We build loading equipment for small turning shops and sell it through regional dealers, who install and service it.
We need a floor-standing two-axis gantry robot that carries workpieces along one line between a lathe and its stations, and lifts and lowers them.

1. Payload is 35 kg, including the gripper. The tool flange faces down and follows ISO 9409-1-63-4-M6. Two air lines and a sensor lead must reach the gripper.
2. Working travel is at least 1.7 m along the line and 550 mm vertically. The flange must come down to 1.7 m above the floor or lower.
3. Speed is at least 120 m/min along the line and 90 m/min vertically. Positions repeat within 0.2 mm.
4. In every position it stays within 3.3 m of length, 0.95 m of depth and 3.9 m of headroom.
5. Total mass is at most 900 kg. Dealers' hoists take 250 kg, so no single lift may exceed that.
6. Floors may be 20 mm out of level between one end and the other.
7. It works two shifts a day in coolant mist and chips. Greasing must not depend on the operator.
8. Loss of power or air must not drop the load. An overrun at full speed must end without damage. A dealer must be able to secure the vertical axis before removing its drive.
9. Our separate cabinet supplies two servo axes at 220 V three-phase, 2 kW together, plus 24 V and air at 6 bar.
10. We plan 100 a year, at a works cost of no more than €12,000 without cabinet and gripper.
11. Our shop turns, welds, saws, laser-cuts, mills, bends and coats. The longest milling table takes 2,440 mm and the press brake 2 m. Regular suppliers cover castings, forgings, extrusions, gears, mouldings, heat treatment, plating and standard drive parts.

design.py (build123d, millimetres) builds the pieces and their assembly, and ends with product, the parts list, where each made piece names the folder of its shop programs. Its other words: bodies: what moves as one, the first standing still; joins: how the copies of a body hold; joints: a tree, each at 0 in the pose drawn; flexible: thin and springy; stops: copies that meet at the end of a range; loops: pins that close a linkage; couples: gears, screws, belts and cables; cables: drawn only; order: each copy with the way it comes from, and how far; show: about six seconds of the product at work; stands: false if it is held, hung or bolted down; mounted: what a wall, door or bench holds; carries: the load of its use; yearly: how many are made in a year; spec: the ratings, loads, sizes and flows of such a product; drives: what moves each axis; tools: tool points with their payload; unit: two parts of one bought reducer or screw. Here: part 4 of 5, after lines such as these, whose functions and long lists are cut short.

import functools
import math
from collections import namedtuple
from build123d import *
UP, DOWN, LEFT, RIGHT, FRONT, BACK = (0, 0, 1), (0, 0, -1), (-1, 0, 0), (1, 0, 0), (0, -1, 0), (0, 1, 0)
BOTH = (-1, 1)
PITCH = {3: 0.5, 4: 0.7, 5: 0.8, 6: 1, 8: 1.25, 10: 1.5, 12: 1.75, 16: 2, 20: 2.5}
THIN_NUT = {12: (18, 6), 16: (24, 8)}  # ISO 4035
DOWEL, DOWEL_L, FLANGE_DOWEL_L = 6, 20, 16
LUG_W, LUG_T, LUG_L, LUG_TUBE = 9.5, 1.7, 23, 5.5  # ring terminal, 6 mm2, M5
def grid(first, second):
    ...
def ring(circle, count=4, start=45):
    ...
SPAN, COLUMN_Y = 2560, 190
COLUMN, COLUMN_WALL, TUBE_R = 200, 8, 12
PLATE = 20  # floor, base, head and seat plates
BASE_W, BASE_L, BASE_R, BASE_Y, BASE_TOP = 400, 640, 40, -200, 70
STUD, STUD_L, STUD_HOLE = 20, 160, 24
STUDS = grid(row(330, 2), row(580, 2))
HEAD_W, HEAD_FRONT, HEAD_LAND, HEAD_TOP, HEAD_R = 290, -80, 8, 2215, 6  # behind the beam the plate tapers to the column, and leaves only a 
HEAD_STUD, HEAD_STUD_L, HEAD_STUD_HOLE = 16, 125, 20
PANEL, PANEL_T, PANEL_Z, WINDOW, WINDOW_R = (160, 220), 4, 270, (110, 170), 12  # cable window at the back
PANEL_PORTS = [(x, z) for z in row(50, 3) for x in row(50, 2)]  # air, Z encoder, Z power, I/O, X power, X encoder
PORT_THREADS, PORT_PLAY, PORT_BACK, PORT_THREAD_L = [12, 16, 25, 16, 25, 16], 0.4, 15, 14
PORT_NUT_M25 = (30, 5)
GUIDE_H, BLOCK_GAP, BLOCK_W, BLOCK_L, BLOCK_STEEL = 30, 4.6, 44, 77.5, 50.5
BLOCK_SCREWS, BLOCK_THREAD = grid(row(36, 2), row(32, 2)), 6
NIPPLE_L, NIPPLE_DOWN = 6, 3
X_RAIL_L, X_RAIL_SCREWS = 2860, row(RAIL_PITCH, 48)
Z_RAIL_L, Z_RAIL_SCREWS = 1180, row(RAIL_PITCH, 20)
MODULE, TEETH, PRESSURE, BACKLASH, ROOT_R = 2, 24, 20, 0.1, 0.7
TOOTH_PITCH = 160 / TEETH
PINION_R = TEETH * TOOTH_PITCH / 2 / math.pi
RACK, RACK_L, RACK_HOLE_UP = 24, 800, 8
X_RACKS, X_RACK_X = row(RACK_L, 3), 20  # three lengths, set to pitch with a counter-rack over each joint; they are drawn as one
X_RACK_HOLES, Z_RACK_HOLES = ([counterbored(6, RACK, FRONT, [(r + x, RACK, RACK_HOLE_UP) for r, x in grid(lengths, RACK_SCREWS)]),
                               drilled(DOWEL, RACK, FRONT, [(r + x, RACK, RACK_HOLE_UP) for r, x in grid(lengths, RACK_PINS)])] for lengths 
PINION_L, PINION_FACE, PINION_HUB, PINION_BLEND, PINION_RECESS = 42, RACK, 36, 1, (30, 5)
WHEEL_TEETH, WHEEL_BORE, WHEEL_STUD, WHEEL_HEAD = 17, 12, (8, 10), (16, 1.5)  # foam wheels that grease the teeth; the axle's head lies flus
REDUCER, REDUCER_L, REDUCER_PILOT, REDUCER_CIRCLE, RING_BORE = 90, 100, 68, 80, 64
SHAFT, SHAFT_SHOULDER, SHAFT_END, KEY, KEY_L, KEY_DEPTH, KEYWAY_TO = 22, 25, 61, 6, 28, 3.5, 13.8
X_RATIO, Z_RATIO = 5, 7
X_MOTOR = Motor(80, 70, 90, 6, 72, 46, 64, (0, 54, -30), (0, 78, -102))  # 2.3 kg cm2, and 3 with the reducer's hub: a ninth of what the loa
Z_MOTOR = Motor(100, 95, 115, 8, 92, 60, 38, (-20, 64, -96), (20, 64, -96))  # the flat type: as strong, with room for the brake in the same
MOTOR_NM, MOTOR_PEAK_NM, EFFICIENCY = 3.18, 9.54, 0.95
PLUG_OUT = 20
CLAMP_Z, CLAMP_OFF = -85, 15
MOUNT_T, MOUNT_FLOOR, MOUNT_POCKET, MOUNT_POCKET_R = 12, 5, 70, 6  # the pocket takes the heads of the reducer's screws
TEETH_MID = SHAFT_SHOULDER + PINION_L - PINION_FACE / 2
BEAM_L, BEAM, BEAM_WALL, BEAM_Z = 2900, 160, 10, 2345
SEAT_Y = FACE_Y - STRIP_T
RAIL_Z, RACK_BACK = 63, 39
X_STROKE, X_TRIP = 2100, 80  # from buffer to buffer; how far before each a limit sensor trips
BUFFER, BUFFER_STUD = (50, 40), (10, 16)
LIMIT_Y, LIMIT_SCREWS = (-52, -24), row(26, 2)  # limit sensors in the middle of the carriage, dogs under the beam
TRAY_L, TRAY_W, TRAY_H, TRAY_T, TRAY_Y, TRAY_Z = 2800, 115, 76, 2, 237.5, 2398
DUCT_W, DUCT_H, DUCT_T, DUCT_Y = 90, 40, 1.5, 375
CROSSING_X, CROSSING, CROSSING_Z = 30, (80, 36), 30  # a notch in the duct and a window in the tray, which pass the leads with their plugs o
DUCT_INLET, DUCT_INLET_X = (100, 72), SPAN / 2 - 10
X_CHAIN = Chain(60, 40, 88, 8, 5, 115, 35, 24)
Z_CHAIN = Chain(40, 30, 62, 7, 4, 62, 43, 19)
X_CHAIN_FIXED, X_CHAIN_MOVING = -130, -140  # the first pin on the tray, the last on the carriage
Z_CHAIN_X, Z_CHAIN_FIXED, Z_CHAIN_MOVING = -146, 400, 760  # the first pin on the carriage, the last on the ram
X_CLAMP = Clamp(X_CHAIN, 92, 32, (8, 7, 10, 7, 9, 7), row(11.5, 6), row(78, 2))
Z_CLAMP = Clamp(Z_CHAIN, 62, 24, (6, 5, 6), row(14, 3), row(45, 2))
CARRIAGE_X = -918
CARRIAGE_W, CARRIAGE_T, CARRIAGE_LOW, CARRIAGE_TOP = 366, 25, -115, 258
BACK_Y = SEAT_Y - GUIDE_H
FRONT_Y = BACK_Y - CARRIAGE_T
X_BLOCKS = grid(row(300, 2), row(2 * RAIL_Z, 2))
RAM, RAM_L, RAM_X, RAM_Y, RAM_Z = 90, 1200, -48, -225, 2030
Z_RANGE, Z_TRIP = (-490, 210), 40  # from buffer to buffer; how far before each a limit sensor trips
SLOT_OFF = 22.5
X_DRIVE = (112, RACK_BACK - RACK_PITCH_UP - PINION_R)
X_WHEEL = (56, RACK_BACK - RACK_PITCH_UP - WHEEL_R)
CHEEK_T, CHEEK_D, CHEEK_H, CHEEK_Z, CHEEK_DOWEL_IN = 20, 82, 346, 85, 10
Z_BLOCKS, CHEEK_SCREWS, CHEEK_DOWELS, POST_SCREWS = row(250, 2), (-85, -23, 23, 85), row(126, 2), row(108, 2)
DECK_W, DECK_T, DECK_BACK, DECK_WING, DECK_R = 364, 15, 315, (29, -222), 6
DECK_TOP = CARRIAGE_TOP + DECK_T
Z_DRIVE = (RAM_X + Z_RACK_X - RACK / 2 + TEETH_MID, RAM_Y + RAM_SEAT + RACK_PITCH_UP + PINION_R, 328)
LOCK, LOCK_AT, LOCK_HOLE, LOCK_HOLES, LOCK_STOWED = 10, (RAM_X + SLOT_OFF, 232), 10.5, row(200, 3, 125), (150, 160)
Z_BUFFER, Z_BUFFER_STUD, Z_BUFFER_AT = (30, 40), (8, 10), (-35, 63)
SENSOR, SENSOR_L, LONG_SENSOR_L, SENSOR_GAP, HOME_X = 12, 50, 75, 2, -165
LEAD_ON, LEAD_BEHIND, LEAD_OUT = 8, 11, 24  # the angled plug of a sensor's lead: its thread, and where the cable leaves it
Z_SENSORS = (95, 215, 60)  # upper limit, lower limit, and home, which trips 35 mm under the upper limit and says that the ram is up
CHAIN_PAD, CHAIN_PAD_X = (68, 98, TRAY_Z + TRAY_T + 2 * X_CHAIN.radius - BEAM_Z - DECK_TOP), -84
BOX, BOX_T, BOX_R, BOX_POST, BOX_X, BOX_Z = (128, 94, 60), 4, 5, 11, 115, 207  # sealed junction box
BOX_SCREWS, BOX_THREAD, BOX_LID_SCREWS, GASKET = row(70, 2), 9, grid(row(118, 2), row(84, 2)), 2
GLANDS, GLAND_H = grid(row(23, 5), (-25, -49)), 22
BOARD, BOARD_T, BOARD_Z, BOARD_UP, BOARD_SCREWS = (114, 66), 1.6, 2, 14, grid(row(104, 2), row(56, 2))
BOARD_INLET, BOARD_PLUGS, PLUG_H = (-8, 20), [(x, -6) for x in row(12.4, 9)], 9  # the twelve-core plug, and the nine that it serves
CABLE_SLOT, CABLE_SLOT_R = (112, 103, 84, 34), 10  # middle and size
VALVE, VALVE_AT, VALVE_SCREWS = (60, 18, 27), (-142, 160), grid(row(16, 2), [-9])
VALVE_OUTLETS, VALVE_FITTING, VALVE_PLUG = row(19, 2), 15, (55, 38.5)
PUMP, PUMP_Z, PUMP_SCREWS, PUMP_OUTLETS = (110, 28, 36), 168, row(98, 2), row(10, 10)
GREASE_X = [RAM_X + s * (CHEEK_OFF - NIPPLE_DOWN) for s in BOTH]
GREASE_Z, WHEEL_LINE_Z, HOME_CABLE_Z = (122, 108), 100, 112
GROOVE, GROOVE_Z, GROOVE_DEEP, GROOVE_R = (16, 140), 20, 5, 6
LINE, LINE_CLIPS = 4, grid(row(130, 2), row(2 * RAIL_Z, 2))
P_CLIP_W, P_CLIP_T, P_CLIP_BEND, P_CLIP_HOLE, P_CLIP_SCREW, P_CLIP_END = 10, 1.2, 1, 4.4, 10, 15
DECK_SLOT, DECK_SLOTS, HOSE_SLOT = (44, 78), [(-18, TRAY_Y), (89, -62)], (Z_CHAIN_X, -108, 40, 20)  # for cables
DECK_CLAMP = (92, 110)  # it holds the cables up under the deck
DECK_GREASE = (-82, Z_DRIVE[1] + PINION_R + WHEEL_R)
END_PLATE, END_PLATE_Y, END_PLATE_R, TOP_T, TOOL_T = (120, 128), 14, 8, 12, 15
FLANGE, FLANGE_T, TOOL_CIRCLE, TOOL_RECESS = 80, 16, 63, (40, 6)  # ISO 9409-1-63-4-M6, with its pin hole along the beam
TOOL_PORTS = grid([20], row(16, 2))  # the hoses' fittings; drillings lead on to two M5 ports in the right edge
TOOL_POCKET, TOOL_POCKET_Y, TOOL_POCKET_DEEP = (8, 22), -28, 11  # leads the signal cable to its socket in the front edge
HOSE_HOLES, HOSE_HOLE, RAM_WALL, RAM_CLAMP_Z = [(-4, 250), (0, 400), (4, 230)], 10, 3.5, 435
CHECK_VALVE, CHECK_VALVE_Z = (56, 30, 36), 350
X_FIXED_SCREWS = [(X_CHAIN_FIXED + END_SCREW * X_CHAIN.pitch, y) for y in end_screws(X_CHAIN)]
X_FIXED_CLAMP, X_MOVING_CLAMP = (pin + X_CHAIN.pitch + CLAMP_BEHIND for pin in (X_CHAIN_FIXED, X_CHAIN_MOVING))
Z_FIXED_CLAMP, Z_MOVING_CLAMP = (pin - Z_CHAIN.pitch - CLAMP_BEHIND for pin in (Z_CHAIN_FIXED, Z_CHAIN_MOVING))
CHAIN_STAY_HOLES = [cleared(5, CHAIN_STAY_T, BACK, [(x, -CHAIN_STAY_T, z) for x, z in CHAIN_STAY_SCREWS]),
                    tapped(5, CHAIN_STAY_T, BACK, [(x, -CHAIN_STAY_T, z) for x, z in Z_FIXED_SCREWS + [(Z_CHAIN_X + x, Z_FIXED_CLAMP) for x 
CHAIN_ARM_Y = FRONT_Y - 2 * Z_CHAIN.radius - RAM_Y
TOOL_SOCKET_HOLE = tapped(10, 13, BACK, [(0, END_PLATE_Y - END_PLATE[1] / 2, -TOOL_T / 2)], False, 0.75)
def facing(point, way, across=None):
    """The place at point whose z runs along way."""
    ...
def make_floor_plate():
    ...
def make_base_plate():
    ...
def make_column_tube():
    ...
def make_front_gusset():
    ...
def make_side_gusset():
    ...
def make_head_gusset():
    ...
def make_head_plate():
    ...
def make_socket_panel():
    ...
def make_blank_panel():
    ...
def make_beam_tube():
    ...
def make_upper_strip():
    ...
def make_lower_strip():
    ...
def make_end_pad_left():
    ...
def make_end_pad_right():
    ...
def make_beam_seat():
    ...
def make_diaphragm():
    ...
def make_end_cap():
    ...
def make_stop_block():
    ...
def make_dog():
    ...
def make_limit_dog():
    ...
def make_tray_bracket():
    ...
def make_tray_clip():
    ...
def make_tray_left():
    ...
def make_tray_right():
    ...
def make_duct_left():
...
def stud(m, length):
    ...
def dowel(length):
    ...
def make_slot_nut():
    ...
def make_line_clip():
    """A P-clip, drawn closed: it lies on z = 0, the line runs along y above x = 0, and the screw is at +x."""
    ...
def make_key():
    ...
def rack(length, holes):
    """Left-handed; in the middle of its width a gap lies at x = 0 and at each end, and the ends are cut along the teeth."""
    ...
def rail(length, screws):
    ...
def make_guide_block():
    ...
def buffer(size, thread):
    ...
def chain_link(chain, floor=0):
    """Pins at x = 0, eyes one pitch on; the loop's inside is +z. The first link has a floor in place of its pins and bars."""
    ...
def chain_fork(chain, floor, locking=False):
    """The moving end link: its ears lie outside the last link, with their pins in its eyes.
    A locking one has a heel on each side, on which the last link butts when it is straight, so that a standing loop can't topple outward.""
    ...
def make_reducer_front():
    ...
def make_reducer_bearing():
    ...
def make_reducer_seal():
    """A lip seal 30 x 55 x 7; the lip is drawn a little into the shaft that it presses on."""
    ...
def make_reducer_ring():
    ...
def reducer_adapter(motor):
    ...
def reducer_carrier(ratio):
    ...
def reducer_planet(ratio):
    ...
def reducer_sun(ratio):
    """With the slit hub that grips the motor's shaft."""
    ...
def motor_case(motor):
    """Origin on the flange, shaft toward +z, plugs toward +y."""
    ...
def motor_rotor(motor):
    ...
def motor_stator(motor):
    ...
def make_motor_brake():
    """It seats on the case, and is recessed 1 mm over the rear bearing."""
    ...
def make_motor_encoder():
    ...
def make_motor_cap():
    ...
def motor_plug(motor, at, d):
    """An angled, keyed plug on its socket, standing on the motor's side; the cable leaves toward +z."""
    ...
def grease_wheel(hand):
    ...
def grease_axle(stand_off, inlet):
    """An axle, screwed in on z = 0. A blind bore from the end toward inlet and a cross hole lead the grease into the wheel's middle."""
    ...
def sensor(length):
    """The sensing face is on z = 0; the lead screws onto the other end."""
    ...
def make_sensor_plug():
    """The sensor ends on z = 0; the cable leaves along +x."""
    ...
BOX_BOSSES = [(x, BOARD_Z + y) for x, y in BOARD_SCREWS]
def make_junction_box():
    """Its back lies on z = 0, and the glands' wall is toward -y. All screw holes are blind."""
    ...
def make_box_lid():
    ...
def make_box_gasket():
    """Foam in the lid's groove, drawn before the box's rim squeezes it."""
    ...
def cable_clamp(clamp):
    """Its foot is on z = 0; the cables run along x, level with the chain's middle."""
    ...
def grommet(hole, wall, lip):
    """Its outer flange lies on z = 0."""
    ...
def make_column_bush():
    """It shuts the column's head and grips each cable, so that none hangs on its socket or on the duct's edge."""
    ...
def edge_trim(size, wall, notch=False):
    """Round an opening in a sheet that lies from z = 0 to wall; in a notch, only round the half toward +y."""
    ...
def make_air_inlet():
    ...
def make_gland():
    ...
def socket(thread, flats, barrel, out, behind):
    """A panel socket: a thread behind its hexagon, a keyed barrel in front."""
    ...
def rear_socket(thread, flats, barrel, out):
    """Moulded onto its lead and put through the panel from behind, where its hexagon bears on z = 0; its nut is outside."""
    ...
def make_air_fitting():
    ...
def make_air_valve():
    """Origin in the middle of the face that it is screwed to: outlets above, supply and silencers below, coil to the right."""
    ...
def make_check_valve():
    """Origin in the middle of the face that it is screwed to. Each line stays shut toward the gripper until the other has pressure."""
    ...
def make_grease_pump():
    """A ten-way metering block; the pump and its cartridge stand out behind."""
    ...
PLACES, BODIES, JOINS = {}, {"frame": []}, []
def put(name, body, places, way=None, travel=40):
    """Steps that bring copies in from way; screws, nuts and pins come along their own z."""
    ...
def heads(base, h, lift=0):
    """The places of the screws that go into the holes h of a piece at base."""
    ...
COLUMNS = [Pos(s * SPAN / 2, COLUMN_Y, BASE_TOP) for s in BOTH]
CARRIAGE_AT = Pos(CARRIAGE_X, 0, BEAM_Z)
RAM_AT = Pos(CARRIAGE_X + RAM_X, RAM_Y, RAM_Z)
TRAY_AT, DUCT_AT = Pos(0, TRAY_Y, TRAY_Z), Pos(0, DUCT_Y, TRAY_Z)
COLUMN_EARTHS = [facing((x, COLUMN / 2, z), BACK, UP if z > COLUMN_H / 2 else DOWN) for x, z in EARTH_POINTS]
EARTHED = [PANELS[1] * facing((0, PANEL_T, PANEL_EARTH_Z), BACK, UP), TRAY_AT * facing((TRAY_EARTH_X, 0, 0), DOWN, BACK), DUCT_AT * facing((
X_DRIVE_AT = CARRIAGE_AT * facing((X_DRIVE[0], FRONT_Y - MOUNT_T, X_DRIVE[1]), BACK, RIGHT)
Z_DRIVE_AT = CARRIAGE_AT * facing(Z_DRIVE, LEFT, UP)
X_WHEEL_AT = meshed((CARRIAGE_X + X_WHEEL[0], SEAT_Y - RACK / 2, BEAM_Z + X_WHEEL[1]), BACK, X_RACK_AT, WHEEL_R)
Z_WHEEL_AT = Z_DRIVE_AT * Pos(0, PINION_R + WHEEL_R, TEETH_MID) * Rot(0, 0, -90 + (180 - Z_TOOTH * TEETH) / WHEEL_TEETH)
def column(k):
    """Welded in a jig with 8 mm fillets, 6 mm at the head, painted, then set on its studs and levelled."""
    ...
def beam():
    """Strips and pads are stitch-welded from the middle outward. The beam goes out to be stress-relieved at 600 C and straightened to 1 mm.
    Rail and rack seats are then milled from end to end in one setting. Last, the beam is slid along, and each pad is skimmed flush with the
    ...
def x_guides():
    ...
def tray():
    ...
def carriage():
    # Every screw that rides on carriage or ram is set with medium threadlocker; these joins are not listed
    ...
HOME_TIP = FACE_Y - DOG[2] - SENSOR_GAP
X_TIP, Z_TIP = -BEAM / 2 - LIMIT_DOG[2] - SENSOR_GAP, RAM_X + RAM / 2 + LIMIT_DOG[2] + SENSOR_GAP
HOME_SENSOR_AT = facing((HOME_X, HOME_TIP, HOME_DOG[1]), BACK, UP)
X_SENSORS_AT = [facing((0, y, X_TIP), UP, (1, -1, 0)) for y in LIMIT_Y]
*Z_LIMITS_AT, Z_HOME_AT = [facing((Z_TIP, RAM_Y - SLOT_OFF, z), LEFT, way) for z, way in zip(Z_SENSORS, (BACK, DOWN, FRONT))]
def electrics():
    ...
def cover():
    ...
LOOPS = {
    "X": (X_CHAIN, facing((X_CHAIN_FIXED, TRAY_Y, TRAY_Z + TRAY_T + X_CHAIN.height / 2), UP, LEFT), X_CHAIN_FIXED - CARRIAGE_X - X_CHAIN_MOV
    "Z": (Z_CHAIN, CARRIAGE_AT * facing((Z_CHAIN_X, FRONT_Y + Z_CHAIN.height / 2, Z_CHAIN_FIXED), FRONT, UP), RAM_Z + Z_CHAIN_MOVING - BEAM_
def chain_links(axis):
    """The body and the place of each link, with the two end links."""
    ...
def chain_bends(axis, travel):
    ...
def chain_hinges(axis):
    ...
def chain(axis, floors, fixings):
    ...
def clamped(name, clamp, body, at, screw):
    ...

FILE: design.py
def chains():
    front = CARRIAGE_AT * Pos(0, FRONT_Y, 0)
    steps = put("Chain pad", "carriage", [CARRIAGE_AT * Pos(CHAIN_PAD_X, TRAY_Y, DECK_TOP)]) + chain("X", (-1, 1), ("Tray chain screw", "Long chain screw"))
    steps += clamped("X cable clamp", X_CLAMP, "frame", TRAY_AT * Pos(X_FIXED_CLAMP, 0, TRAY_T), "Tray clamp screw")
    steps += clamped("X cable clamp", X_CLAMP, "carriage", CARRIAGE_AT * Pos(X_MOVING_CLAMP, TRAY_Y, DECK_TOP + CHAIN_PAD[2]), "Deck clamp screw")
    steps += put("Tray nut", "frame", [TRAY_AT * facing((x, y, 0), DOWN) for x, y in X_FIXED_SCREWS + grid([X_FIXED_CLAMP], X_CLAMP.screws)], travel=15)
    steps += put("Chain stay", "carriage", [front], FRONT, 20) + put("Stay screw", "carriage", heads(front, CHAIN_STAY_HOLES[0]))
    steps += clamped("Z cable clamp", Z_CLAMP, "ram", RAM_AT * facing((Z_CHAIN_X - RAM_X, CHAIN_ARM_Y, Z_MOVING_CLAMP), BACK, UP), "Long chain screw")
    steps += chain("Z", (1, -1), ("Chain screw", "Short chain screw"))
    return steps + clamped("Z cable clamp", Z_CLAMP, "carriage", front * facing((Z_CHAIN_X, 0, Z_FIXED_CLAMP), BACK, UP), "Long chain screw")


ORDER = column(0) + column(1) + beam() + x_guides() + tray() + carriage() + electrics() + chains() + cover()


# ================================================================ Cables, hoses and grease lines
def laid(body, base, d, *corners):
    """Points along a way with bends of a little over three diameters' radius."""
    points = [(base * Pos(c)).position for c in corners]
    ways = [(b - a).normalized() for a, b in zip(points, points[1:])]
    through = [(points[0], ways[0])]
    for corner, into, out in zip(points[1:], ways, ways[1:]):
        back = 3.1 * d * math.tan(math.radians(into.get_angle(out)) / 2)
        through += [(corner - into * back, into), (corner + out * back, out)]
    through.append((points[-1], ways[-1]))
    return [[body, [round(v, 1) for v in point], [round(v, 3) for v in way]] for point, way in through]


def in_chain(axis, across):
    """A point in the middle of each link, across to one side."""
    half = LOOPS[axis][0].pitch / 2
    return [[body, [round(v, 1) for v in (at * Pos(half, across, 0)).position], [round(v, 3) for v in at.x_axis.direction]] for body, at in chain_links(axis)[1:-1]]


def cable(d, finish, *parts):
    return {"d": d, "finish": finish, "through": [point for part in parts for point in part]}


def on_carriage(d, *corners):
    return laid("carriage", CARRIAGE_AT, d, *corners)


def to_board(gland):
    """Up through a gland of the junction box, to its plug on the board."""
    (x, y), (u, w) = GLANDS[gland], [*BOARD_PLUGS[:3], BOARD_INLET, *BOARD_PLUGS[3:]][gland]
    low, plug, w = BOX_Z - BOX[1] / 2, FRONT_Y - BOARD_UP - BOARD_T - PLUG_H, BOX_Z + BOARD_Z + w
    return [(BOX_X + x, FRONT_Y + y, low + 14), (BOX_X + u, FRONT_Y + y, w - 18 - 10 * (gland == 3)), *[(BOX_X + u, FRONT_Y + y, w)] * (gland % 2), (BOX_X + u, plug, w)]


def under(gland, z):
    return BOX_X + GLANDS[gland][0], FRONT_Y + GLANDS[gland][1], z


LANES, LANE_Z = [DECK_CLAMP[0] + off for off in X_CLAMP.places], CARRIAGE_TOP - X_CHAIN.height / 2  # where the six lines run under the deck
RISER_Y = -46  # where the Z motor's two come up through it


def supply_line(k, finish, *end):
    """From its socket up the right column, along the duct, through the X chain, down through the deck and through the clamp under it."""
    d, off, (x, z), level = X_CLAMP.cables[k], X_CLAMP.places[k], PANEL_PORTS[k], TRAY_Z + TRAY_T + X_CHAIN.height / 2
    x, z, cross, top = SPAN / 2 + x, BASE_TOP + PANEL_Z + z, CROSSING_X - off, level + 2 * X_CHAIN.radius - BEAM_Z
    fixed = laid("frame", Pos(), d, (x, COLUMN_Y + COLUMN / 2 + PANEL_T - PORT_BACK, z), (x, COLUMN_Y + off, z), (x, COLUMN_Y + off, HEAD_TOP + 25), (x, DUCT_Y + off, TRAY_Z - 65),
                 (x, DUCT_Y + off, level), (cross, DUCT_Y + off, level), (cross, TRAY_Y + off, level), (X_CHAIN_FIXED + 30, TRAY_Y + off, level))
    dive = DECK_SLOTS[0][0]
    moving = on_carriage(d, (X_CHAIN_MOVING + 30, TRAY_Y + off, top), (dive, TRAY_Y + off, top), (dive, TRAY_Y + off, LANE_Z), (LANES[k], TRAY_Y + off, LANE_Z), *end)
    return cable(d, finish, fixed, in_chain("X", -off), moving)


def tool_line(k, finish, start, *end):
    """Up through the deck and the Z chain, then round to the clamp on the ram's front."""
    d, off, y = Z_CLAMP.cables[k], Z_CLAMP.places[k], FRONT_Y + Z_CHAIN.height / 2
    x, deck = Z_CHAIN_X + off, HOSE_SLOT[1] - 3
    fixed = on_carriage(d, *start, (x, deck, DECK_TOP + 12), (x, y, DECK_TOP + 49), (x, y, Z_CHAIN_FIXED - 10))
    x, y, front = x - RAM_X, y - 2 * Z_CHAIN.radius - RAM_Y, -(RAM + Z_CHAIN.height) / 2
    moving = laid("ram", RAM_AT, d, (x, y, Z_CHAIN_MOVING - 10), (x, y, RAM_CLAMP_Z + 200), (x, front, RAM_CLAMP_Z + 150), (x, front, RAM_CLAMP_Z + 115), (off, front, RAM_CLAMP_Z + 25), *end)
    return cable(d, finish, fixed, in_chain("Z", -off), moving)


def tool_lines(signal, air, from_board):
    """The signal cable goes straight into the ram, each hose by way of the check valve; all three run down its bore."""
    front, port, valve_y = -(RAM + Z_CHAIN.height) / 2, CHECK_VALVE[2] / 2 + VALVE_FITTING, BACK_Y + VALVE[1] / 2
    (x, z), pocket, socket_end = HOSE_HOLES[1], TOOL_POCKET_Y + 6, TOOL_SOCKET_HOLE.spots[0][1] + 12
    lines = [tool_line(1, signal, [*from_board, (Z_CHAIN_X, -70, 232), (Z_CHAIN_X, valve_y, 232)],
                       (x, front, z), (x, 22, z), (x, 22, 120), (x, pocket, 40), (x, pocket, -TOOL_T / 2), (x, socket_end, -TOOL_T / 2))]
    for k, outlet, (u, v) in zip((0, 2), VALVE_OUTLETS, TOOL_PORTS):
        off, (x, z), low = Z_CLAMP.places[k], HOSE_HOLES[k], CHECK_VALVE_Z - port
        lines.append(tool_line(k, air, [(VALVE_AT[0] + outlet, valve_y, VALVE_AT[1] + VALVE[2] / 2 + VALVE_FITTING)], (off, front, CHECK_VALVE_Z + port)))
        lines.append(cable(6, air, laid("ram", RAM_AT, 6, (off, front, low), (off, front, low - 10), (x, front - 7, low - 42), (x, front - 7, z), (x, v, z), (x, v, 190), (u, v, 130), (u, v, 18))))
    return lines


def sensor_lead(at, long, gland, *corners):
    """From the plug on a sensor to the junction board."""
    start = (at * Pos(LEAD_OUT, 0, -long - LEAD_BEHIND)).position
    return cable(4, "dark grey rubber", on_carriage(4, start, *corners, *to_board(gland)))


def earth_lead(column_at, far, *corners):
    """From a lug on the right column to the lug at far."""
    start, stop = ((at * Pos(LUG_L - LUG_W / 2, 0, LUG_TUBE / 2)).position for at in (COLUMNS[1] * column_at, far))
    return cable(4.8, "#9aa820 plastic", laid("frame", Pos(), 4.8, start, *[(start.X, y, z) for y, z in corners], stop))


def earth_leads():
    wall, out, top = COLUMN_Y + COLUMN / 2 + LUG_TUBE / 2, COLUMN_Y + COLUMN / 2 + 30, BASE_TOP + PANEL_Z + PANEL[1] / 2
    leads = [earth_lead(COLUMN_EARTHS[1], EARTHED[0], (wall, top + 45), (wall + PANEL_T, top + 15))]
    return leads + [earth_lead(at, far, (wall, HEAD_TOP - 80), (out, HEAD_TOP - 45), (out, TRAY_Z - LUG_TUBE / 2)) for at, far in zip(COLUMN_EARTHS[2:], EARTHED[1:])]


def cables():
    (xu, xw), (zu, zy, zw) = X_DRIVE, Z_DRIVE
    x_flange, z_flange = FRONT_Y - MOUNT_T - REDUCER_L, zu + REDUCER_L
    valve_y, valve_low = BACK_Y + VALVE[1] / 2, VALVE_AT[1] - VALVE[2] / 2 - VALVE_FITTING
    power, feedback, signal, air, grease = "black rubber", "#26302a rubber", "dark grey rubber", "#20242c plastic", "clear"
    slot, above = CABLE_SLOT[1] - 3, CABLE_SLOT[1] + 10  # the two rows in the carriage plate's slot

    def down(k):
        return (LANES[k], -60, LANE_Z), (LANES[k], -60, slot)

    def up_to(k, plug):
        across, high, along = plug
        return (LANES[k], RISER_Y, LANE_Z), (LANES[k], RISER_Y, zw + high), (LANES[k], zy - across, zw + high), (z_flange - along - PLUG_OUT, zy - across, zw + high)

    def out_to(y, plug):
        _, high, along = plug
        return (xu, y, xw + high), (xu, x_flange + along + PLUG_OUT, xw + high)

    def from_board(gland, y):
        return [*to_board(gland)[::-1], under(gland, above), (under(gland, 0)[0], y, above)]

    lines = [
        supply_line(0, air, (LANES[0], 70, LANE_Z), (VALVE_AT[0], 70, LANE_Z), (VALVE_AT[0], -58, 170), (VALVE_AT[0], -58, valve_low - 26), (VALVE_AT[0], valve_y, valve_low - 26), (VALVE_AT[0], valve_y, valve_low)),
        supply_line(1, feedback, *up_to(1, Z_MOTOR.encoder)),
        supply_line(2, power, *up_to(2, Z_MOTOR.power)),
        supply_line(3, signal, *down(3), (LANES[3], -150, slot), under(3, slot), *to_board(3)),
        supply_line(4, power, *down(4), (LANES[4], -170, slot), *out_to(-225, X_MOTOR.power)),
        supply_line(5, feedback, *down(5), (LANES[5], -200, slot), *out_to(-260, X_MOTOR.encoder))]
    lines += tool_lines(signal, air, [*from_board(4, -84), (20, -84, 128), (-75, -70, 128), (-75, -70, 232)])
    coil_x, coil_z = VALVE_AT[0] + VALVE_PLUG[0], VALVE_AT[1] + VALVE_PLUG[1]
    lines.append(cable(4, signal, on_carriage(4, *from_board(2, -93), (20, -93, 134), (-100, -88, 134), (-100, -88, coil_z + 25), (coil_x, valve_y, coil_z + 25), (coil_x, valve_y, coil_z))))
    lines.append(cable(4, signal, on_carriage(4, *from_board(6, -92), (138, -92, PUMP_Z + 12), (70, -75, PUMP_Z + 12), (30, -75, PUMP_Z + 12))))
    y = HOME_TIP - LONG_SENSOR_L - LEAD_BEHIND
    lines.append(sensor_lead(HOME_SENSOR_AT, LONG_SENSOR_L, 8, (HOME_X, y, HOME_CABLE_Z), (HOME_X, -110, HOME_CABLE_Z), (HOME_X, -84, 124), (-120, -84, 124), (-75, -62, 120),
                             (147, -75, 116), (147, FRONT_Y - 6, above), under(8, above + 8)))
    for gland, (at, y) in enumerate(zip(X_SENSORS_AT, LIMIT_Y)):
        x, z, (_, up_y, _) = 24 + 7 * gland, X_TIP - SENSOR_L - LEAD_BEHIND, under(gland, 0)
        lines.append(sensor_lead(at, SENSOR_L, gland, (x, y - x, z), (x, -100, z - 6 * gland), (56, -150, z - 6 * gland), (56, up_y, z - 6 * gland), (56, up_y, 85), under(gland, 118)))
    x, y = Z_TIP + SENSOR_L + LEAD_BEHIND, RAM_Y - SLOT_OFF
    ways = [[(x, y + 38, Z_SENSORS[0]), under(5, 110)], [(x, y, 114), under(7, 114)]]
    lines += [sensor_lead(at, SENSOR_L, gland, *way) for at, gland, way in zip(Z_LIMITS_AT, (5, 7), ways)]
    x = Z_TIP + LONG_SENSOR_L + LEAD_BEHIND
    lines.append(sensor_lead(Z_HOME_AT, LONG_SENSOR_L, 9, (x, y - 38, Z_SENSORS[2]), (x, y - 38, 120), under(9, 120)))

    y, flat, sunk, low = BACK_Y + 16, BACK_Y + P_CLIP_T + LINE / 2, BACK_Y - GROOVE_DEEP / 2, PUMP_Z - PUMP[2] / 2 - 10
    block_x, block_y, reach = X_BLOCKS[-1][0] - BLOCK_L / 2 - NIPPLE_L, RAM_Y + SLOT_OFF, BLOCK_L / 2 + NIPPLE_L

    def to_x_block(x, s, z):
        past_rack = [(x, sunk, 66), (x, sunk, -18), (x, flat, -42)] if z < 0 else [(x, flat, 88)]
        return [(x, y, 112), *past_rack, (x, flat, z), (s * block_x, flat, z)]

    def to_z_block(x, side, k):
        z, end = GREASE_Z[1 - k], CHEEK_Z + Z_BLOCKS[k] + (reach, -reach)[k]
        return [(x, y, z)] + [(GREASE_X[0], y, z)] * (side == 0) + [(GREASE_X[side], y - 14, z)] * side + [(GREASE_X[side], block_y, z), (GREASE_X[side], block_y, end)]

    o, wheel = PUMP_OUTLETS, Z_DRIVE[0] - TEETH_MID - PINION_FACE / 2
    ways = [[(o[0], y, 127), (-58, -84, 124), (-62, -78, 200), (*DECK_GREASE, 240), (*DECK_GREASE, zw), (wheel, DECK_GREASE[1], zw)],
            to_z_block(o[1], 0, 1), to_z_block(o[2], 0, 0), to_x_block(o[3], -1, RAIL_Z), to_x_block(o[4], -1, -RAIL_Z),
            to_x_block(o[5], 1, -RAIL_Z), to_x_block(o[6], 1, RAIL_Z), to_z_block(o[7], 1, 1), to_z_block(o[8], 1, 0),
            [(o[9], y, 132), (X_WHEEL[0], y, 118), (X_WHEEL[0], y, WHEEL_LINE_Z), (X_WHEEL[0], FRONT_Y - 15, WHEEL_LINE_Z), (X_WHEEL[0], FRONT_Y - 15, X_WHEEL[1]), (X_WHEEL[0], BACK_Y - WHEEL_STUD[1], X_WHEEL[1])]]
    return lines + [cable(LINE, grease, on_carriage(LINE, (x, y, low), *way)) for x, way in zip(o, ways)] + earth_leads()


def move(axis, start, stop, seconds):
    count = math.ceil(abs(stop - start) * 3 / LOOPS[axis][0].pitch)
    drawn, before, steps = chain_bends(axis, 0), chain_bends(axis, start), []
    for k in range(1, count + 1):
        at = round(start + (stop - start) * k / count, 2)
        bends = chain_bends(axis, at)
        pins = {f"{axis} pin {n + 1}": round(b - d, 5) for n, (a, b, d) in enumerate(zip(before[:-1], bends, drawn)) if k == 1 or abs(b - a) > 1e-6}
        lasts = (math.acos(1 - 2 * k / count) - math.acos(1 - 2 * (k - 1) / count)) / math.pi * seconds
        steps.append({"move": {axis: at, **pins}, "seconds": round(lasts, 4), "steady": True})
        before = bends
    return steps


def placed(name, piece):
    return [place * piece for place in PLACES[name]]


SCREWS = {  # standard, thread and length
    "Panel screw": ("ISO7380", 6, 12), "Earth screw": ("ISO7380", 5, 12), "Cap screw": ("ISO7380", 6, 10), "X rail screw": ("ISO4762", 5, 16),
    "X rack screw": ("ISO4762", 6, 25), "Dog screw": ("ISO10642", 5, 16), "Stop screw": ("ISO4762", 8, 30), "Bracket screw": ("ISO4762", 8, 16),
    "Clip screw": ("ISO7380", 5, 8), "Tray screw": ("ISO7380", 5, 12), "Lid screw": ("ISO7380", 3, 6), "Rib screw": ("ISO4762", 6, 30),
    "Valve screw": ("ISO4762", 3, 25), "Pump screw": ("ISO4762", 5, 40), "Deck screw": ("ISO4762", 6, 20), "Striker screw": ("ISO7380", 5, 25),
    "X block screw": ("ISO4762", 5, 25), "Cheek screw": ("ISO4762", 8, 80), "Stop bar screw": ("ISO4762", 8, 40), "Z block screw": ("ISO4762", 5, 20),
    "Reducer screw": ("ISO4762", 6, 16), "Pinion screw": ("ISO10642", 8, 20), "Motor screw": ("ISO4762", X_MOTOR.screw, 20), "Z motor screw": ("ISO4762", Z_MOTOR.screw, 20),
    "Clamp screw": ("ISO4762", 5, 16),
    "X mount screw": ("ISO4762", 8, 30), "Z mount screw": ("ISO4762", 8, 25), "Push block screw": ("ISO4762", 5, 20), "Z rail screw": ("ISO4762", 5, 20),
    "Rack bar screw": ("ISO4762", 6, 20), "Z rack screw": ("ISO4762", 6, 30), "Top screw": ("ISO4762", 8, 35), "Tool plate screw": ("ISO4762", 8, 25),
    "Cleat screw": ("ISO4762", 5, 16), "Tie screw": ("ISO4762", 5, 20), "Chain arm screw": ("ISO7380", 5, 14), "Sensor plate screw": ("ISO7380", 5, 14),
    "Box screw": ("ISO7380", 3, 6), "Cover screw": ("ISO7380", 5, 10), "Chain screw": ("ISO7380", 5, 12), "Long chain screw": ("ISO7380", 5, 30),
    "Tray clamp screw": ("ISO4762", 5, 45), "Deck clamp screw": ("ISO4762", 5, 55), "Tray chain screw": ("ISO7380", 5, 16), "Short chain screw": ("ISO7380", 5, 10),
    "Stay screw": ("ISO7380", 5, 20), "Guard screw": ("ISO7380", 5, 20), "Hood screw": ("ISO7380", 5, 10), "Line screw": ("ISO7380", 4, 10),
    "Lock screw": ("ISO4017", LOCK, 55), "Box fixing screw": ("ISO4762", 5, 25), "Box lid screw": ("ISO4762", 4, 16), "Flange screw": ("ISO4762", 6, 20),
    "Check valve screw": ("ISO4762", 5, 40), "Ram clamp screw": ("ISO7380", 5, 35), "Z dog screw": ("ISO10642", 5, 16)}


def screws(name):
    standard, m, length = SCREWS[name]
    return placed(name, {"ISO4762": cap_screw, "ISO7380": button_screw, "ISO10642": sunk_screw, "ISO4017": hex_bolt}[standard](m, length))


if __name__ == "__main__":
    assembly = Compound(children=[
        *placed("Floor plate", make_floor_plate()),  # Floor plate
        *placed("Base plate", make_base_plate()),  # Base plate
        *placed("Column tube", make_column_tube()),  # Column tube
        *placed("Front gusset", make_front_gusset()),  # Front gusset
        *placed("Side gusset", make_side_gusset()),  # Side gusset
        *placed("Head plate", make_head_plate()),  # Head plate
        *placed("Head gusset", make_head_gusset()),  # Head gusset
        *placed("Socket panel", make_socket_panel()),  # Socket panel
        *placed("Blank panel", make_blank_panel()),  # Blank panel
        *placed("Beam tube", make_beam_tube()),  # Beam tube
        *placed("Upper strip", make_upper_strip()),  # Upper strip
        *placed("Lower strip", make_lower_strip()),  # Lower strip
        *placed("End pad left", make_end_pad_left()),  # End pad left
        *placed("End pad right", make_end_pad_right()),  # End pad right
        *placed("Beam seat", make_beam_seat()),  # Beam seat
        *placed("Diaphragm", make_diaphragm()),  # Diaphragm
        *placed("End cap", make_end_cap()),  # End cap
        *placed("Stop block", make_stop_block()),  # Stop block
        *placed("Dog", make_dog()),  # Dog
        *placed("Limit dog", make_limit_dog()),  # Limit dog
        *placed("Tray bracket", make_tray_bracket()),  # Tray bracket
        *placed("Tray clip", make_tray_clip()),  # Tray clip
        *placed("Tray left", make_tray_left()),  # Tray left
        *placed("Tray right", make_tray_right()),  # Tray right
        *placed("Duct left", make_duct_left()),  # Duct left
        *placed("Duct right", make_duct_right()),  # Duct right
        *placed("Duct lid", make_duct_lid()),  # Duct lid
        *placed("Carriage plate", make_carriage_plate()),  # Carriage plate
        *placed("Line keeper", make_line_keeper()),  # Line keeper
        *placed("Rib", make_rib()),  # Rib
        *placed("Deck", make_deck()),  # Deck
        *placed("Striker", make_striker()),  # Striker
        *placed("Striker spacer", make_striker_spacer()),  # Striker spacer
        *placed("Finger guard", make_finger_guard()),  # Finger guard
        *placed("Cheek", make_cheek()),  # Cheek
        *placed("Stop bar", make_stop_bar()),  # Stop bar
        *placed("X mount", make_x_mount()),  # X mount
        *placed("Z mount", make_z_mount()),  # Z mount
        *placed("Pinion hood", make_pinion_hood()),  # Pinion hood
        *placed("Push block", make_push_block()),  # Push block
        *placed("Pinion", make_pinion()),  # Pinion
        *placed("Retainer", make_retainer()),  # Retainer
        *placed("Limit plate", make_limit_plate()),  # Limit plate
        *placed("Sensor post", make_sensor_post()),  # Sensor post
        *placed("Junction board", make_junction_board()),  # Junction board
        *placed("Chain pad", make_chain_pad()),  # Chain pad
        *placed("Chain stay", make_chain_stay()),  # Chain stay
        *placed("Cover", make_cover()),  # Cover
        *placed("Ram", make_ram()),  # Ram
        *placed("Rail nut bar", make_rail_nut_bar()),  # Rail nut bar
        *placed("Rack nut bar", make_rack_nut_bar()),  # Rack nut bar
        *placed("Rack bar", make_rack_bar()),  # Rack bar
        *placed("Top plate", make_top_plate()),  # Top plate
        *placed("Tool plate", make_tool_plate()),  # Tool plate
        *placed("Tool flange", make_tool_flange()),  # Tool flange
        *placed("Cleat", make_cleat()),  # Cleat
        *placed("Chain arm", make_chain_arm()),  # Chain arm
        *placed("X rack", rack(len(X_RACKS) * RACK_L, X_RACK_HOLES)),  # X rack
        *placed("Z rack", rack(RACK_L, Z_RACK_HOLES)),  # Z rack
        *placed("X rail", rail(X_RAIL_L, X_RAIL_SCREWS)),  # X rail
        *placed("Z rail", rail(Z_RAIL_L, Z_RAIL_SCREWS)),  # Z rail
        *placed("X block", make_guide_block()),  # X block
        *placed("Z block", make_guide_block()),  # Z block
        *placed("X buffer", buffer(BUFFER, BUFFER_STUD)),  # X buffer
        *placed("Z buffer", buffer(Z_BUFFER, Z_BUFFER_STUD)),  # Z buffer
        *placed("X reducer front", make_reducer_front()),  # X reducer front
        *placed("X reducer ring", make_reducer_ring()),  # X reducer ring
        *placed("X reducer adapter", reducer_adapter(X_MOTOR)),  # X reducer adapter
        *placed("X reducer seal", make_reducer_seal()),  # X reducer seal
        *placed("X reducer bearing", make_reducer_bearing()),  # X reducer bearing
        *placed("X reducer input bearing", sleeve(25, 47, -72, -60)),  # X reducer input bearing
        *placed("X reducer carrier", reducer_carrier(X_RATIO)),  # X reducer carrier
        *placed("X reducer planet", reducer_planet(X_RATIO)),  # X reducer planet
        *placed("X reducer sun", reducer_sun(X_RATIO)),  # X reducer sun
        *placed("X motor case", motor_case(X_MOTOR)),  # X motor case
        *placed("X motor stator", motor_stator(X_MOTOR)),  # X motor stator
        *placed("X motor rotor", motor_rotor(X_MOTOR)),  # X motor rotor
        *placed("X motor front bearing", sleeve(20, 47, -18, -4)),  # X motor front bearing
        *placed("X motor rear bearing", sleeve(15, 35, 2, 13)),  # X motor rear bearing
        *placed("X motor encoder", make_motor_encoder()),  # X motor encoder
        *placed("X motor cap", make_motor_cap()),  # X motor cap
        *placed("X motor power plug", motor_plug(X_MOTOR, X_MOTOR.power, 24)),  # X motor power plug
        *placed("X motor encoder plug", motor_plug(X_MOTOR, X_MOTOR.encoder, 28)),  # X motor encoder plug
        *placed("Z reducer front", make_reducer_front()),  # Z reducer front
        *placed("Z reducer ring", make_reducer_ring()),  # Z reducer ring
        *placed("Z reducer adapter", reducer_adapter(Z_MOTOR)),  # Z reducer adapter
        *placed("Z reducer seal", make_reducer_seal()),  # Z reducer seal
        *placed("Z reducer bearing", make_reducer_bearing()),  # Z reducer bearing
        *placed("Z reducer input bearing", sleeve(25, 47, -72, -60)),  # Z reducer input bearing
        *placed("Z reducer carrier", reducer_carrier(Z_RATIO)),  # Z reducer carrier
        *placed("Z reducer planet", reducer_planet(Z_RATIO)),  # Z reducer planet
        *placed("Z reducer sun", reducer_sun(Z_RATIO)),  # Z reducer sun
        *placed("Z motor case", motor_case(Z_MOTOR)),  # Z motor case
        *placed("Z motor stator", motor_stator(Z_MOTOR)),  # Z motor stator
        *placed("Z motor rotor", motor_rotor(Z_MOTOR)),  # Z motor rotor
        *placed("Z motor front bearing", sleeve(20, 47, -18, -4)),  # Z motor front bearing
        *placed("Z motor rear bearing", sleeve(15, 35, 2, 13)),  # Z motor rear bearing
        *placed("Z motor brake", make_motor_brake()),  # Z motor brake
        *placed("Z motor encoder", make_motor_encoder()),  # Z motor encoder
        *placed("Z motor cap", make_motor_cap()),  # Z motor cap
        *placed("Z motor power plug", motor_plug(Z_MOTOR, Z_MOTOR.power, 24)),  # Z motor power plug
        *placed("Z motor encoder plug", motor_plug(Z_MOTOR, Z_MOTOR.encoder, 24)),  # Z motor encoder plug
        *placed("X wheel axle", grease_axle(SEAT_Y - BACK_Y - (RACK + PINION_FACE) / 2, DOWN)),  # X wheel axle
        *placed("X grease wheel", grease_wheel(1)),  # X grease wheel
        *placed("Z wheel axle", grease_axle(TEETH_MID - PINION_FACE / 2 - MOUNT_T, UP)),  # Z wheel axle
        *placed("Z grease wheel", grease_wheel(-1)),  # Z grease wheel

        *placed("X chain fixed end", chain_link(X_CHAIN, -1)),  # X chain fixed end
        *placed("X chain link", chain_link(X_CHAIN)),  # X chain link
        *placed("X chain moving end", chain_fork(X_CHAIN, 1)),  # X chain moving end
        *placed("Z chain fixed end", chain_link(Z_CHAIN, 1)),  # Z chain fixed end
        *placed("Z chain link", chain_link(Z_CHAIN)),  # Z chain link
        *placed("Z chain moving end", chain_fork(Z_CHAIN, -1, locking=True)),  # Z chain moving end
        *placed("X cable clamp", cable_clamp(X_CLAMP)),  # X cable clamp
        *placed("Z cable clamp", cable_clamp(Z_CLAMP)),  # Z cable clamp
        *placed("Grommet", grommet(HOSE_HOLE, RAM_WALL, 1.5)),  # Grommet
        *placed("Column bush", make_column_bush()),  # Column bush
        *placed("Tray trim", edge_trim(CROSSING, TRAY_T)),  # Tray trim
        *placed("Duct trim", edge_trim(CROSSING, DUCT_T, notch=True)),  # Duct trim
        *placed("Inlet trim", edge_trim(DUCT_INLET, DUCT_T)),  # Inlet trim
        *placed("Deck trim", edge_trim(DECK_SLOT, DECK_T)),  # Deck trim
        *placed("Line clip", make_line_clip()),  # Line clip
        *placed("Earth lug", make_earth_lug()),  # Earth lug
        *placed("Sensor", sensor(SENSOR_L)),  # Sensor
        *placed("Home sensor", sensor(LONG_SENSOR_L)),  # Home sensor
        *placed("Sensor plug", make_sensor_plug()),  # Sensor plug
        *placed("Junction box", make_junction_box()),  # Junction box
        *placed("Box lid", make_box_lid()),  # Box lid
        *placed("Box gasket", make_box_gasket()),  # Box gasket
        *placed("Air valve", make_air_valve()),  # Air valve
        *placed("Check valve", make_check_valve()),  # Check valve
        *placed("Grease pump", make_grease_pump()),  # Grease pump
        *placed("Air fitting", make_air_fitting()),  # Air fitting
        *placed("Air inlet", make_air_inlet()),  # Air inlet
        *placed("Signal socket", rear_socket(16, 19, 15, 16)),  # Signal socket
        *placed("Encoder socket", rear_socket(16, 19, 15, 16)),  # Encoder socket
        *placed("Z encoder socket", rear_socket(16, 19, 15, 16)),  # Z encoder socket
        *placed("Power socket", rear_socket(25, 30, 23, 30)),  # Power socket
        *placed("Z power socket", rear_socket(25, 30, 23, 30)),  # Z power socket
        *placed("Tool socket", socket(10, 12, 10, 6, 12)),  # Tool socket
        *placed("Gland", make_gland()),  # Gland
        *placed("Slot nut", make_slot_nut()),  # Slot nut
        *placed("Key", make_key()),  # Key
        *placed("Levelling stud", stud(STUD, STUD_L)),  # Levelling stud
        *placed("Levelling nut", nut(STUD)),  # Levelling nut
        *placed("Levelling washer", washer(STUD)),  # Levelling washer
        *placed("Head stud", stud(HEAD_STUD, HEAD_STUD_L)),  # Head stud
        *placed("Head nut", nut(HEAD_STUD)),  # Head nut
        *placed("Head jam nut", thin_nut(HEAD_STUD)),  # Head jam nut
        *placed("Head washer", washer(HEAD_STUD)),  # Head washer
        *placed("Mount washer", washer(8)),  # Mount washer
        *placed("Top washer", washer(8)),  # Top washer
        *placed("Tray nut", make_tray_nut()),  # Tray nut
        *placed("Clinch nut", make_clinch_nut()),  # Clinch nut
        *placed("Push nut", nut(6)),  # Push nut
        *placed("Sensor nut", thin_nut(12)),  # Sensor nut
        *placed("Socket nut M12", thin_nut(12)),  # Socket nut M12
        *placed("Socket nut M16", thin_nut(16)),  # Socket nut M16
        *placed("Socket nut M25", hexagon(*PORT_NUT_M25, 25)),  # Socket nut M25
        *placed("Rack pin", make_rack_pin()),  # Rack pin
        *placed("Cheek dowel", dowel(DOWEL_L)),  # Cheek dowel
        *placed("Deck dowel", dowel(DOWEL_L)),  # Deck dowel
        *placed("Flange dowel", dowel(FLANGE_DOWEL_L)),  # Flange dowel
        *placed("Push screw", hex_bolt(6, 35)),  # Push screw
        *screws("Panel screw"),  # Panel screw
        *screws("Earth screw"),  # Earth screw
        *screws("Cap screw"),  # Cap screw
        *screws("X rail screw"),  # X rail screw
        *screws("X rack screw"),  # X rack screw
        *screws("Dog screw"),  # Dog screw
        *screws("Stop screw"),  # Stop screw
        *screws("Bracket screw"),  # Bracket screw
        *screws("Clip screw"),  # Clip screw
        *screws("Tray screw"),  # Tray screw
        *screws("Lid screw"),  # Lid screw
        *screws("Rib screw"),  # Rib screw
        *screws("Valve screw"),  # Valve screw
        *screws("Pump screw"),  # Pump screw
        *screws("Deck screw"),  # Deck screw
        *screws("Striker screw"),  # Striker screw
        *screws("X block screw"),  # X block screw
        *screws("Cheek screw"),  # Cheek screw
        *screws("Stop bar screw"),  # Stop bar screw
        *screws("Z block screw"),  # Z block screw
        *screws("Reducer screw"),  # Reducer screw
        *screws("Pinion screw"),  # Pinion screw
        *screws("Motor screw"),  # Motor screw
        *screws("Z motor screw"),  # Z motor screw
        *screws("Clamp screw"),  # Clamp screw
        *screws("X mount screw"),  # X mount screw
        *screws("Z mount screw"),  # Z mount screw
        *screws("Push block screw"),  # Push block screw
        *screws("Z rail screw"),  # Z rail screw
        *screws("Rack bar screw"),  # Rack bar screw
        *screws("Z rack screw"),  # Z rack screw
        *screws("Top screw"),  # Top screw
        *screws("Tool plate screw"),  # Tool plate screw
        *screws("Cleat screw"),  # Cleat screw
        *screws("Tie screw"),  # Tie screw
        *screws("Chain arm screw"),  # Chain arm screw
        *screws("Sensor plate screw"),  # Sensor plate screw
        *screws("Box screw"),  # Box screw
        *screws("Cover screw"),  # Cover screw
        *screws("Chain screw"),  # Chain screw
        *screws("Long chain screw"),  # Long chain screw
        *screws("Tray clamp screw"),  # Tray clamp screw
        *screws("Deck clamp screw"),  # Deck clamp screw
        *screws("Tray chain screw"),  # Tray chain screw
        *screws("Short chain screw"),  # Short chain screw
        *screws("Stay screw"),  # Stay screw
        *screws("Guard screw"),  # Guard screw
        *screws("Hood screw"),  # Hood screw
        *screws("Line screw"),  # Line screw
        *screws("Lock screw"),  # Lock screw
        *screws("Box fixing screw"),  # Box fixing screw
        *screws("Box lid screw"),  # Box lid screw
        *screws("Flange screw"),  # Flange screw
        *screws("Check valve screw"),  # Check valve screw
        *screws("Ram clamp screw"),  # Ram clamp screw
        *screws("Z dog screw"),  # Z dog screw
    ])

# ================================================================ The product
STEEL, SHEET, ALUMINIUM = "mild steel S235", "steel DC01", "aluminium 6061-T6"
WHITE, GREY, LIGHT, DARK, BLACKENED, ANODISED = "#f4f4f2 paint", "#77797b paint", "#c4c6c8 paint", "#36373b paint", "blackened steel", "#c8c8ce aluminium"
MADE = {
    (STEEL, WHITE): ["Base plate", "Column tube", "Front gusset", "Side gusset", "Head plate", "Head gusset", "Socket panel", "Blank panel",
                     "Beam tube", "Upper strip", "Lower strip", "End pad left", "End pad right", "Beam seat", "Diaphragm", "Chain arm"],
    (STEEL, BLACKENED): ["Stop block", "Dog", "Limit dog", "Striker", "Striker spacer", "Stop bar", "X mount", "Z mount", "Push block", "Rack bar",
                         "Top plate", "Tool plate", "Tool flange", "Cleat", "Retainer", "Finger guard"],
    (STEEL, "zinc steel"): ["Rail nut bar", "Rack nut bar", "Limit plate"],
    (STEEL, GREY): ["Tray bracket"],
    (STEEL, "#4c4d4b paint"): ["Sensor post"],
    (STEEL, LIGHT): ["Chain stay"],
    (SHEET, GREY): ["Tray left", "Tray right", "Tray clip", "Duct left", "Duct right"],
    (SHEET, "#8e9296 paint"): ["End cap", "Duct lid"],
    (SHEET, "zinc steel"): ["Line keeper"],
    (SHEET, WHITE): ["Cover"],
    (SHEET, DARK): ["Pinion hood"],
    (ALUMINIUM, ANODISED): ["Carriage plate", "Cheek"],
    (ALUMINIUM, DARK): ["Deck", "Rib", "Chain pad"],
    ("aluminium 6063-T6", ANODISED): ["Ram"],
    ("case-hardening steel 16MnCr5", "steel"): ["Pinion"],
    ("FR4", "green"): ["Junction board"]}


def thread(male, d, start, stop, pitch=None):
    return {"male": male, "d": d, "pitch": pitch or PITCH[d], "from": start, "to": stop}


def bought(name, material, finish, grams, *threads):
    return {"bought": name, "material": material, "finish": finish, "grams": grams, **({"threads": list(threads)} if threads else {})}


def drive_pieces(axis, ratio, size, brake):
    reducer = f"planetary reducer, 90 frame, {ratio}:1, 5 arcmin, long nose on two taper roller bearings, for a motor of frame {size.frame}"
    inertia, adapter, case, stator, rotor = (3.9, 660, 900, 1230, 1020) if brake else (2.3, 420, 660, 1160, 1000)
    motor = f"AC servo motor, {size.frame} frame, 220 V 1 kW, 3.18 N m, {inertia} kg cm2, 6000 rpm at most, 23-bit absolute encoder" + ", 24 V power-off brake 6.5 N m" * brake
    parts = {
        "reducer front": bought(reducer, "aluminium", "aluminium", 330, *[thread(False, 6, (x, y, 0), (x, y, -14)) for x, y in ring(REDUCER_CIRCLE)]),
        "reducer ring": bought(reducer, "steel", BLACKENED, 450),
        "reducer adapter": bought(reducer, "aluminium", "aluminium", adapter, *[thread(False, size.screw, (x, y, -REDUCER_L), (x, y, 14 - REDUCER_L)) for x, y in ring(size.circle)]),
        "reducer seal": bought(reducer, "rubber NBR", "#8a3020 rubber", 10),
        "reducer bearing": bought(reducer, "bearing steel", "steel", 170),
        "reducer input bearing": bought(reducer, "bearing steel", "steel", 80),
        "reducer carrier": bought(reducer, "steel", "steel", 560, thread(False, 8, (0, 0, SHAFT_END), (0, 0, SHAFT_END - 19))),
        "reducer planet": bought(reducer, "steel", "steel", 55),
        "reducer sun": bought(reducer, "steel", BLACKENED, 290, thread(False, 5, (CLAMP_OFF, -0.75, CLAMP_Z), (CLAMP_OFF, -17, CLAMP_Z))),
        "motor case": bought(motor, "aluminium", "#3e3e42 paint", case),
        "motor stator": bought(motor, "electrical steel and copper", "copper", stator),
        "motor rotor": bought(motor, "steel and magnets", "steel", rotor),
        "motor front bearing": bought(motor, "bearing steel", "steel", 105),
        "motor rear bearing": bought(motor, "bearing steel", "steel", 45),
        "motor encoder": bought(motor, "PBT", "green plastic", 40),
        "motor cap": bought(motor, "PBT", "#3e3e42 plastic" if brake else "#3a2e2c plastic", 40),
        "motor power plug": bought(motor, "PA66", "black plastic", 35),
        "motor encoder plug": bought(motor, "zinc", DARK if brake else "#8c8c8c paint", 60),
        **({"motor brake": bought(motor, "steel", "steel", 950)} if brake else {})}
    wheel, links = f"rack lubricating wheel, module 2, {WHEEL_TEETH} teeth, {'left' if brake else 'right'} hand, on a cross-drilled axle with a 4 mm push-in port", LOOPS[axis][0]
    drag = f"drag chain {links.height} x {links.width}, pitch {links.pitch}, {links.links} links, with {'locking ' * brake}end links"
    guide = f"profile rail and carriage 20, standard, {Z_RAIL_L if brake else X_RAIL_L} long, 17.8 kN, 5 m/s, with a 4 mm grease port"
    racks = 1 if brake else len(X_RACKS)
    parts |= {
        "wheel axle": bought(wheel, "steel", "zinc steel", 70 if brake else 35, thread(True, 8, (0, 0, 0), (0, 0, -WHEEL_STUD[1]))),
        "grease wheel": bought(wheel, "polyurethane foam", "#d8c890 plastic", 8),
        **{f"chain {part}": bought(drag, "PA6-GF30", "black plastic", round(links.pitch * links.width / 80)) for part in ("fixed end", "link", "moving end")},
        "rack": bought(f"helical rack, module 2, 19.53 degrees left, {RACK} x {RACK}, hardened and ground, DIN 6, {racks} x {RACK_L} long", "steel C45", "#d0d1d3 steel", 3200 * racks),
        "rail": bought(guide, "bearing steel", "#dcdddf steel", round(2.21 * (Z_RAIL_L if brake else X_RAIL_L))),
        "block": bought(guide, "bearing steel", "ground steel", 300, *[thread(False, 5, (x, y, GUIDE_H), (x, y, GUIDE_H - BLOCK_THREAD - 1)) for x, y in BLOCK_SCREWS])}
    return {f"{axis} {part}": entry for part, entry in parts.items()}


def drive_joints(axis, ratio, at, wheel):
    def hinge(body, place):
        return {"name": body, "type": "hinge", "on": "carriage", "moves": body, "at": place.position, "axis": place.z_axis.direction}

    return [hinge(f"{axis} pinion", at), hinge(f"{axis} rotor", at * Pos(0, 0, -REDUCER_L)), hinge(f"{axis} wheel", wheel), *chain_hinges(axis)[0]]


def force(torque, ratio):
    return round(torque * ratio * EFFICIENCY / PINION_R * 1000, -1)


X_RANGE = (-X_STROKE / 2 - CARRIAGE_X, X_STROKE / 2 - CARRIAGE_X)
PICK, PLACE, LOW, HIGH = (end - s * (trip + 5) for ends, trip in ((X_RANGE, X_TRIP), (Z_RANGE, Z_TRIP)) for s, end in zip(BOTH, ends))  # just short of the limit sensors
DEGREES_A_MM = 360 / (TEETH * TOOTH_PITCH)
TOOL_POINT = (RAM_AT * Pos(0, 0, -TOOL_T - FLANGE_T)).position
ENCLOSURE = f"die-cast enclosure {BOX[0]} x {BOX[1]} x {BOX[2] + BOX_T}, IP66, with lid and gasket, tapped for ten M12 glands"
FINISHES = {**dict.fromkeys(("Stop screw", "Striker screw", "Dog screw", "Z dog screw", "Clip screw", "Tray screw", "Cleat screw", "Deck screw", "Lock screw"), BLACKENED), "Top screw": "#d8dadc steel"}

product = {
    "name": "Two-axis gantry loader, 35 kg",
    "yearly": 100,
    "pieces": {
        **{name: {"folder": name.lower().replace(" ", "_"), "material": material, "finish": finish} for (material, finish), names in MADE.items() for name in names},
        "Floor plate": {"folder": "floor_plate", "material": STEEL, "finish": BLACKENED, "threads": [thread(False, STUD, (x, y, PLATE), (x, y, 0)) for x, y in STUDS]},
        **drive_pieces("X", X_RATIO, X_MOTOR, False), **drive_pieces("Z", Z_RATIO, Z_MOTOR, True),
        "X buffer": bought("cellular polyurethane buffer 50 x 40 on a steel base, M10 stud, 160 J in 28 mm", "polyurethane", "#9c8d2c plastic", 90, thread(True, 10, (0, 0, 0), (0, 0, -BUFFER_STUD[1]))),
        "Z buffer": bought("cellular polyurethane buffer 30 x 40, M8 stud, 50 J in 26 mm", "polyurethane", "#d8c84a plastic", 40, thread(True, 8, (0, 0, 0), (0, 0, -Z_BUFFER_STUD[1]))),
        "Sensor": bought("inductive proximity sensor M12 x 50, 24 V PNP, normally closed, 4 mm, flush, with an M12 connector", "brass", "nickel", 25, thread(True, 12, (0, 0, 0), (0, 0, -SENSOR_L), 1)),
        "Home sensor": bought("inductive proximity sensor M12 x 75, 24 V PNP, normally open, 4 mm, flush, with an M12 connector", "brass", "nickel", 35, thread(True, 12, (0, 0, -LONG_SENSOR_L), (0, 0, 0), 1)),
        "Sensor plug": bought("angled M12 plug, moulded onto its lead, 3 pins, IP67", "TPU", "black plastic", 8, thread(False, 12, (0, 0, LEAD_ON), (0, 0, 0), 1)),
        "Junction box": bought(ENCLOSURE, "aluminium", LIGHT, 450, *[thread(False, 5, (x, 0, 0), (x, 0, BOX_THREAD)) for x in BOX_SCREWS],
                               *[thread(False, 3, (x, y, BOARD_UP), (x, y, BOARD_UP - 8)) for x, y in BOX_BOSSES],
                               *[thread(False, 4, (x, y, BOX[2]), (x, y, BOX[2] - 14)) for x, y in BOX_LID_SCREWS],
                               *[thread(False, 12, (x, -BOX[1] / 2, -z), (x, BOX_T - BOX[1] / 2, -z), 1.5) for x, z in GLANDS]),
        "Box lid": bought(ENCLOSURE, "aluminium", LIGHT, 125), "Box gasket": bought(ENCLOSURE, "foam", "black rubber", 0.5),
        "Check valve": bought("double pilot-operated check valve with manual release, 6 mm push-in ports, 10 bar", "aluminium", "aluminium", 170),
        "Air valve": bought("pneumatic solenoid valve 5/2, G1/8, 24 V DC 3 W, with push-in fittings and silencers", "aluminium", "aluminium", 170),
        "Grease pump": bought("electric grease pump 24 V 5 W, 250 cm3, with a ten-way metering block", "aluminium", "aluminium", 1100),
        "Air fitting": bought("push-in pneumatic fitting M5, 6 mm tube, straight, 10 bar", "brass", "nickel", 6, thread(True, 5, (0, 0, 0), (0, 0, -4))),
        "Air inlet": bought("bulkhead push-in fitting M12 x 1.5, 8 mm tube, 10 bar", "brass", "nickel", 25, thread(True, 12, (0, 0, 0), (0, 0, -PORT_BACK), 1.5)),
        **{name: bought(f"circular connector {kind}, panel, rear mount, {rating}", "brass", "nickel", grams, thread(True, m, (0, 0, 0), (0, 0, PORT_THREAD_L), 1.5)) for name, kind, rating, m, grams in (
            ("Signal socket", "M12 A, 12 pins", "30 V 1.5 A", 16, 22), ("Encoder socket", "M12 A, 8 pins", "30 V 2 A", 16, 22), ("Z encoder socket", "M12 X, 8 pins", "50 V 0.5 A", 16, 22),
            ("Power socket", "M23, 6 pins", "630 V 30 A", 25, 90), ("Z power socket", "M23, 8 pins", "630 V 30 A", 25, 90))},
        "Socket nut M25": bought("panel nut M25 x 1.5", "brass", "nickel", 12, thread(False, 25, (0, 0, 0), (0, 0, PORT_NUT_M25[1]), 1.5)),
        "Tool socket": bought("circular connector M8 A, 4 pins, panel, 30 V 3 A", "brass", "nickel", 8, thread(True, 10, (0, 0, 0), (0, 0, -12), 0.75)),
        "Slot nut": bought("T-slot nut for profile, slot 10, M5, steel", "mild steel", "zinc steel", 20, thread(False, 5, (0, 0, 1.8), (0, 0, -7.5))),
        "X cable clamp": bought("cable clamp block for drag chains, six cables, with rubber inserts", "PA6", "black plastic", 45),
        "Z cable clamp": bought("cable clamp block for drag chains, three cables, with rubber inserts", "PA6", "black plastic", 24),
        "Grommet": bought("cable grommet, 10 mm hole, 3.5 mm wall", "rubber", "black rubber", 0.5),
        "Column bush": bought("slit cable entry grommet with strain relief, six cables, 100 mm hole", "rubber", "black rubber", 235),
        **{name: bought("adhesive-lined cable grommet strip for 1 to 2 mm sheet", "rubber", "black rubber", 2.5) for name in ("Tray trim", "Duct trim", "Inlet trim")},
        "Deck trim": bought("cable grommet strip for 15 mm plate", "rubber", "black rubber", 6),
        "Line clip": {**bought("nylon P-clip 4 mm, 10 wide, M4, black", "PA6", "black plastic", 0.55), "flexible": True},
        "Earth lug": bought("bare ring terminal 6 mm2, M5", "copper, tinned", "tin", 2.2),
        "Rack pin": bought("slotted spring pin ISO 8752 6 x 30, heavy duty, 26.04 kN", "spring steel", "oiled spring steel", 3.9),
        "Key": bought("parallel key DIN6885 A 6 x 6 x 28, steel C45", "steel C45", "bright steel", 7.55),
        "Gland": {"bought": "GLAND M12"}, "Sensor nut": {"bought": "ISO4035 M12x1"},
        **{f"Socket nut M{m}": {"bought": f"ISO4035 M{m}x1.5"} for m in THIN_NUT}, "Head jam nut": {"bought": f"ISO4035 M{HEAD_STUD}", "finish": BLACKENED},
        "Levelling stud": {"bought": f"ROD M{STUD}x{STUD_L}", "finish": BLACKENED}, "Head stud": {"bought": f"ROD M{HEAD_STUD}x{HEAD_STUD_L}", "finish": BLACKENED},
        "Levelling nut": {"bought": f"ISO4032 M{STUD}", "finish": BLACKENED}, "Head nut": {"bought": f"ISO4032 M{HEAD_STUD}", "finish": BLACKENED},
        "Levelling washer": {"bought": f"ISO7089 M{STUD}", "finish": BLACKENED}, "Head washer": {"bought": f"ISO7089 M{HEAD_STUD}", "finish": BLACKENED},
        "Mount washer": {"bought": "ISO7089 M8"}, "Top washer": {"bought": "ISO7089 M8"}, "Tray nut": {"bought": "ISO7040 M5"}, "Push nut": {"bought": "ISO4032 M6"},
        "Clinch nut": {"bought": "CLINCH M3"}, "Push screw": {"bought": "ISO4017 M6x35"},
        **{name: {"bought": f"ISO2338 {DOWEL}x{long}"} for name, long in (("Cheek dowel", DOWEL_L), ("Deck dowel", DOWEL_L), ("Flange dowel", FLANGE_DOWEL_L))},
        **{name: {"bought": f"{standard} M{m}x{length}", **({"finish": FINISHES[name]} if name in FINISHES else {})} for name, (standard, m, length) in SCREWS.items()}},
    "bodies": BODIES,
    "joins": JOINS,
    "joints": [
        {"name": "X", "type": "slide", "on": "frame", "moves": "carriage", "at": (CARRIAGE_X, BACK_Y, BEAM_Z), "axis": RIGHT, "range": X_RANGE},
        {"name": "Z", "type": "slide", "on": "carriage", "moves": "ram", "at": (CARRIAGE_X + RAM_X, RAM_Y + SLOT_OFF, BEAM_Z + CHEEK_Z), "axis": UP, "range": Z_RANGE},
        *drive_joints("X", X_RATIO, X_DRIVE_AT, X_WHEEL_AT), *drive_joints("Z", Z_RATIO, Z_DRIVE_AT, Z_WHEEL_AT)],
    "stops": [{"joint": "X", "at": X_RANGE[0], "between": ["Striker-1", "X buffer-1"]}, {"joint": "X", "at": X_RANGE[1], "between": ["Striker-2", "X buffer-2"]},
              {"joint": "Z", "at": Z_RANGE[0], "between": ["Z buffer-1", "Stop bar-1"]}, {"joint": "Z", "at": Z_RANGE[1], "between": ["Z buffer-2", "Stop bar-1"]}],
    "loops": [chain_hinges(axis)[1] for axis in LOOPS],
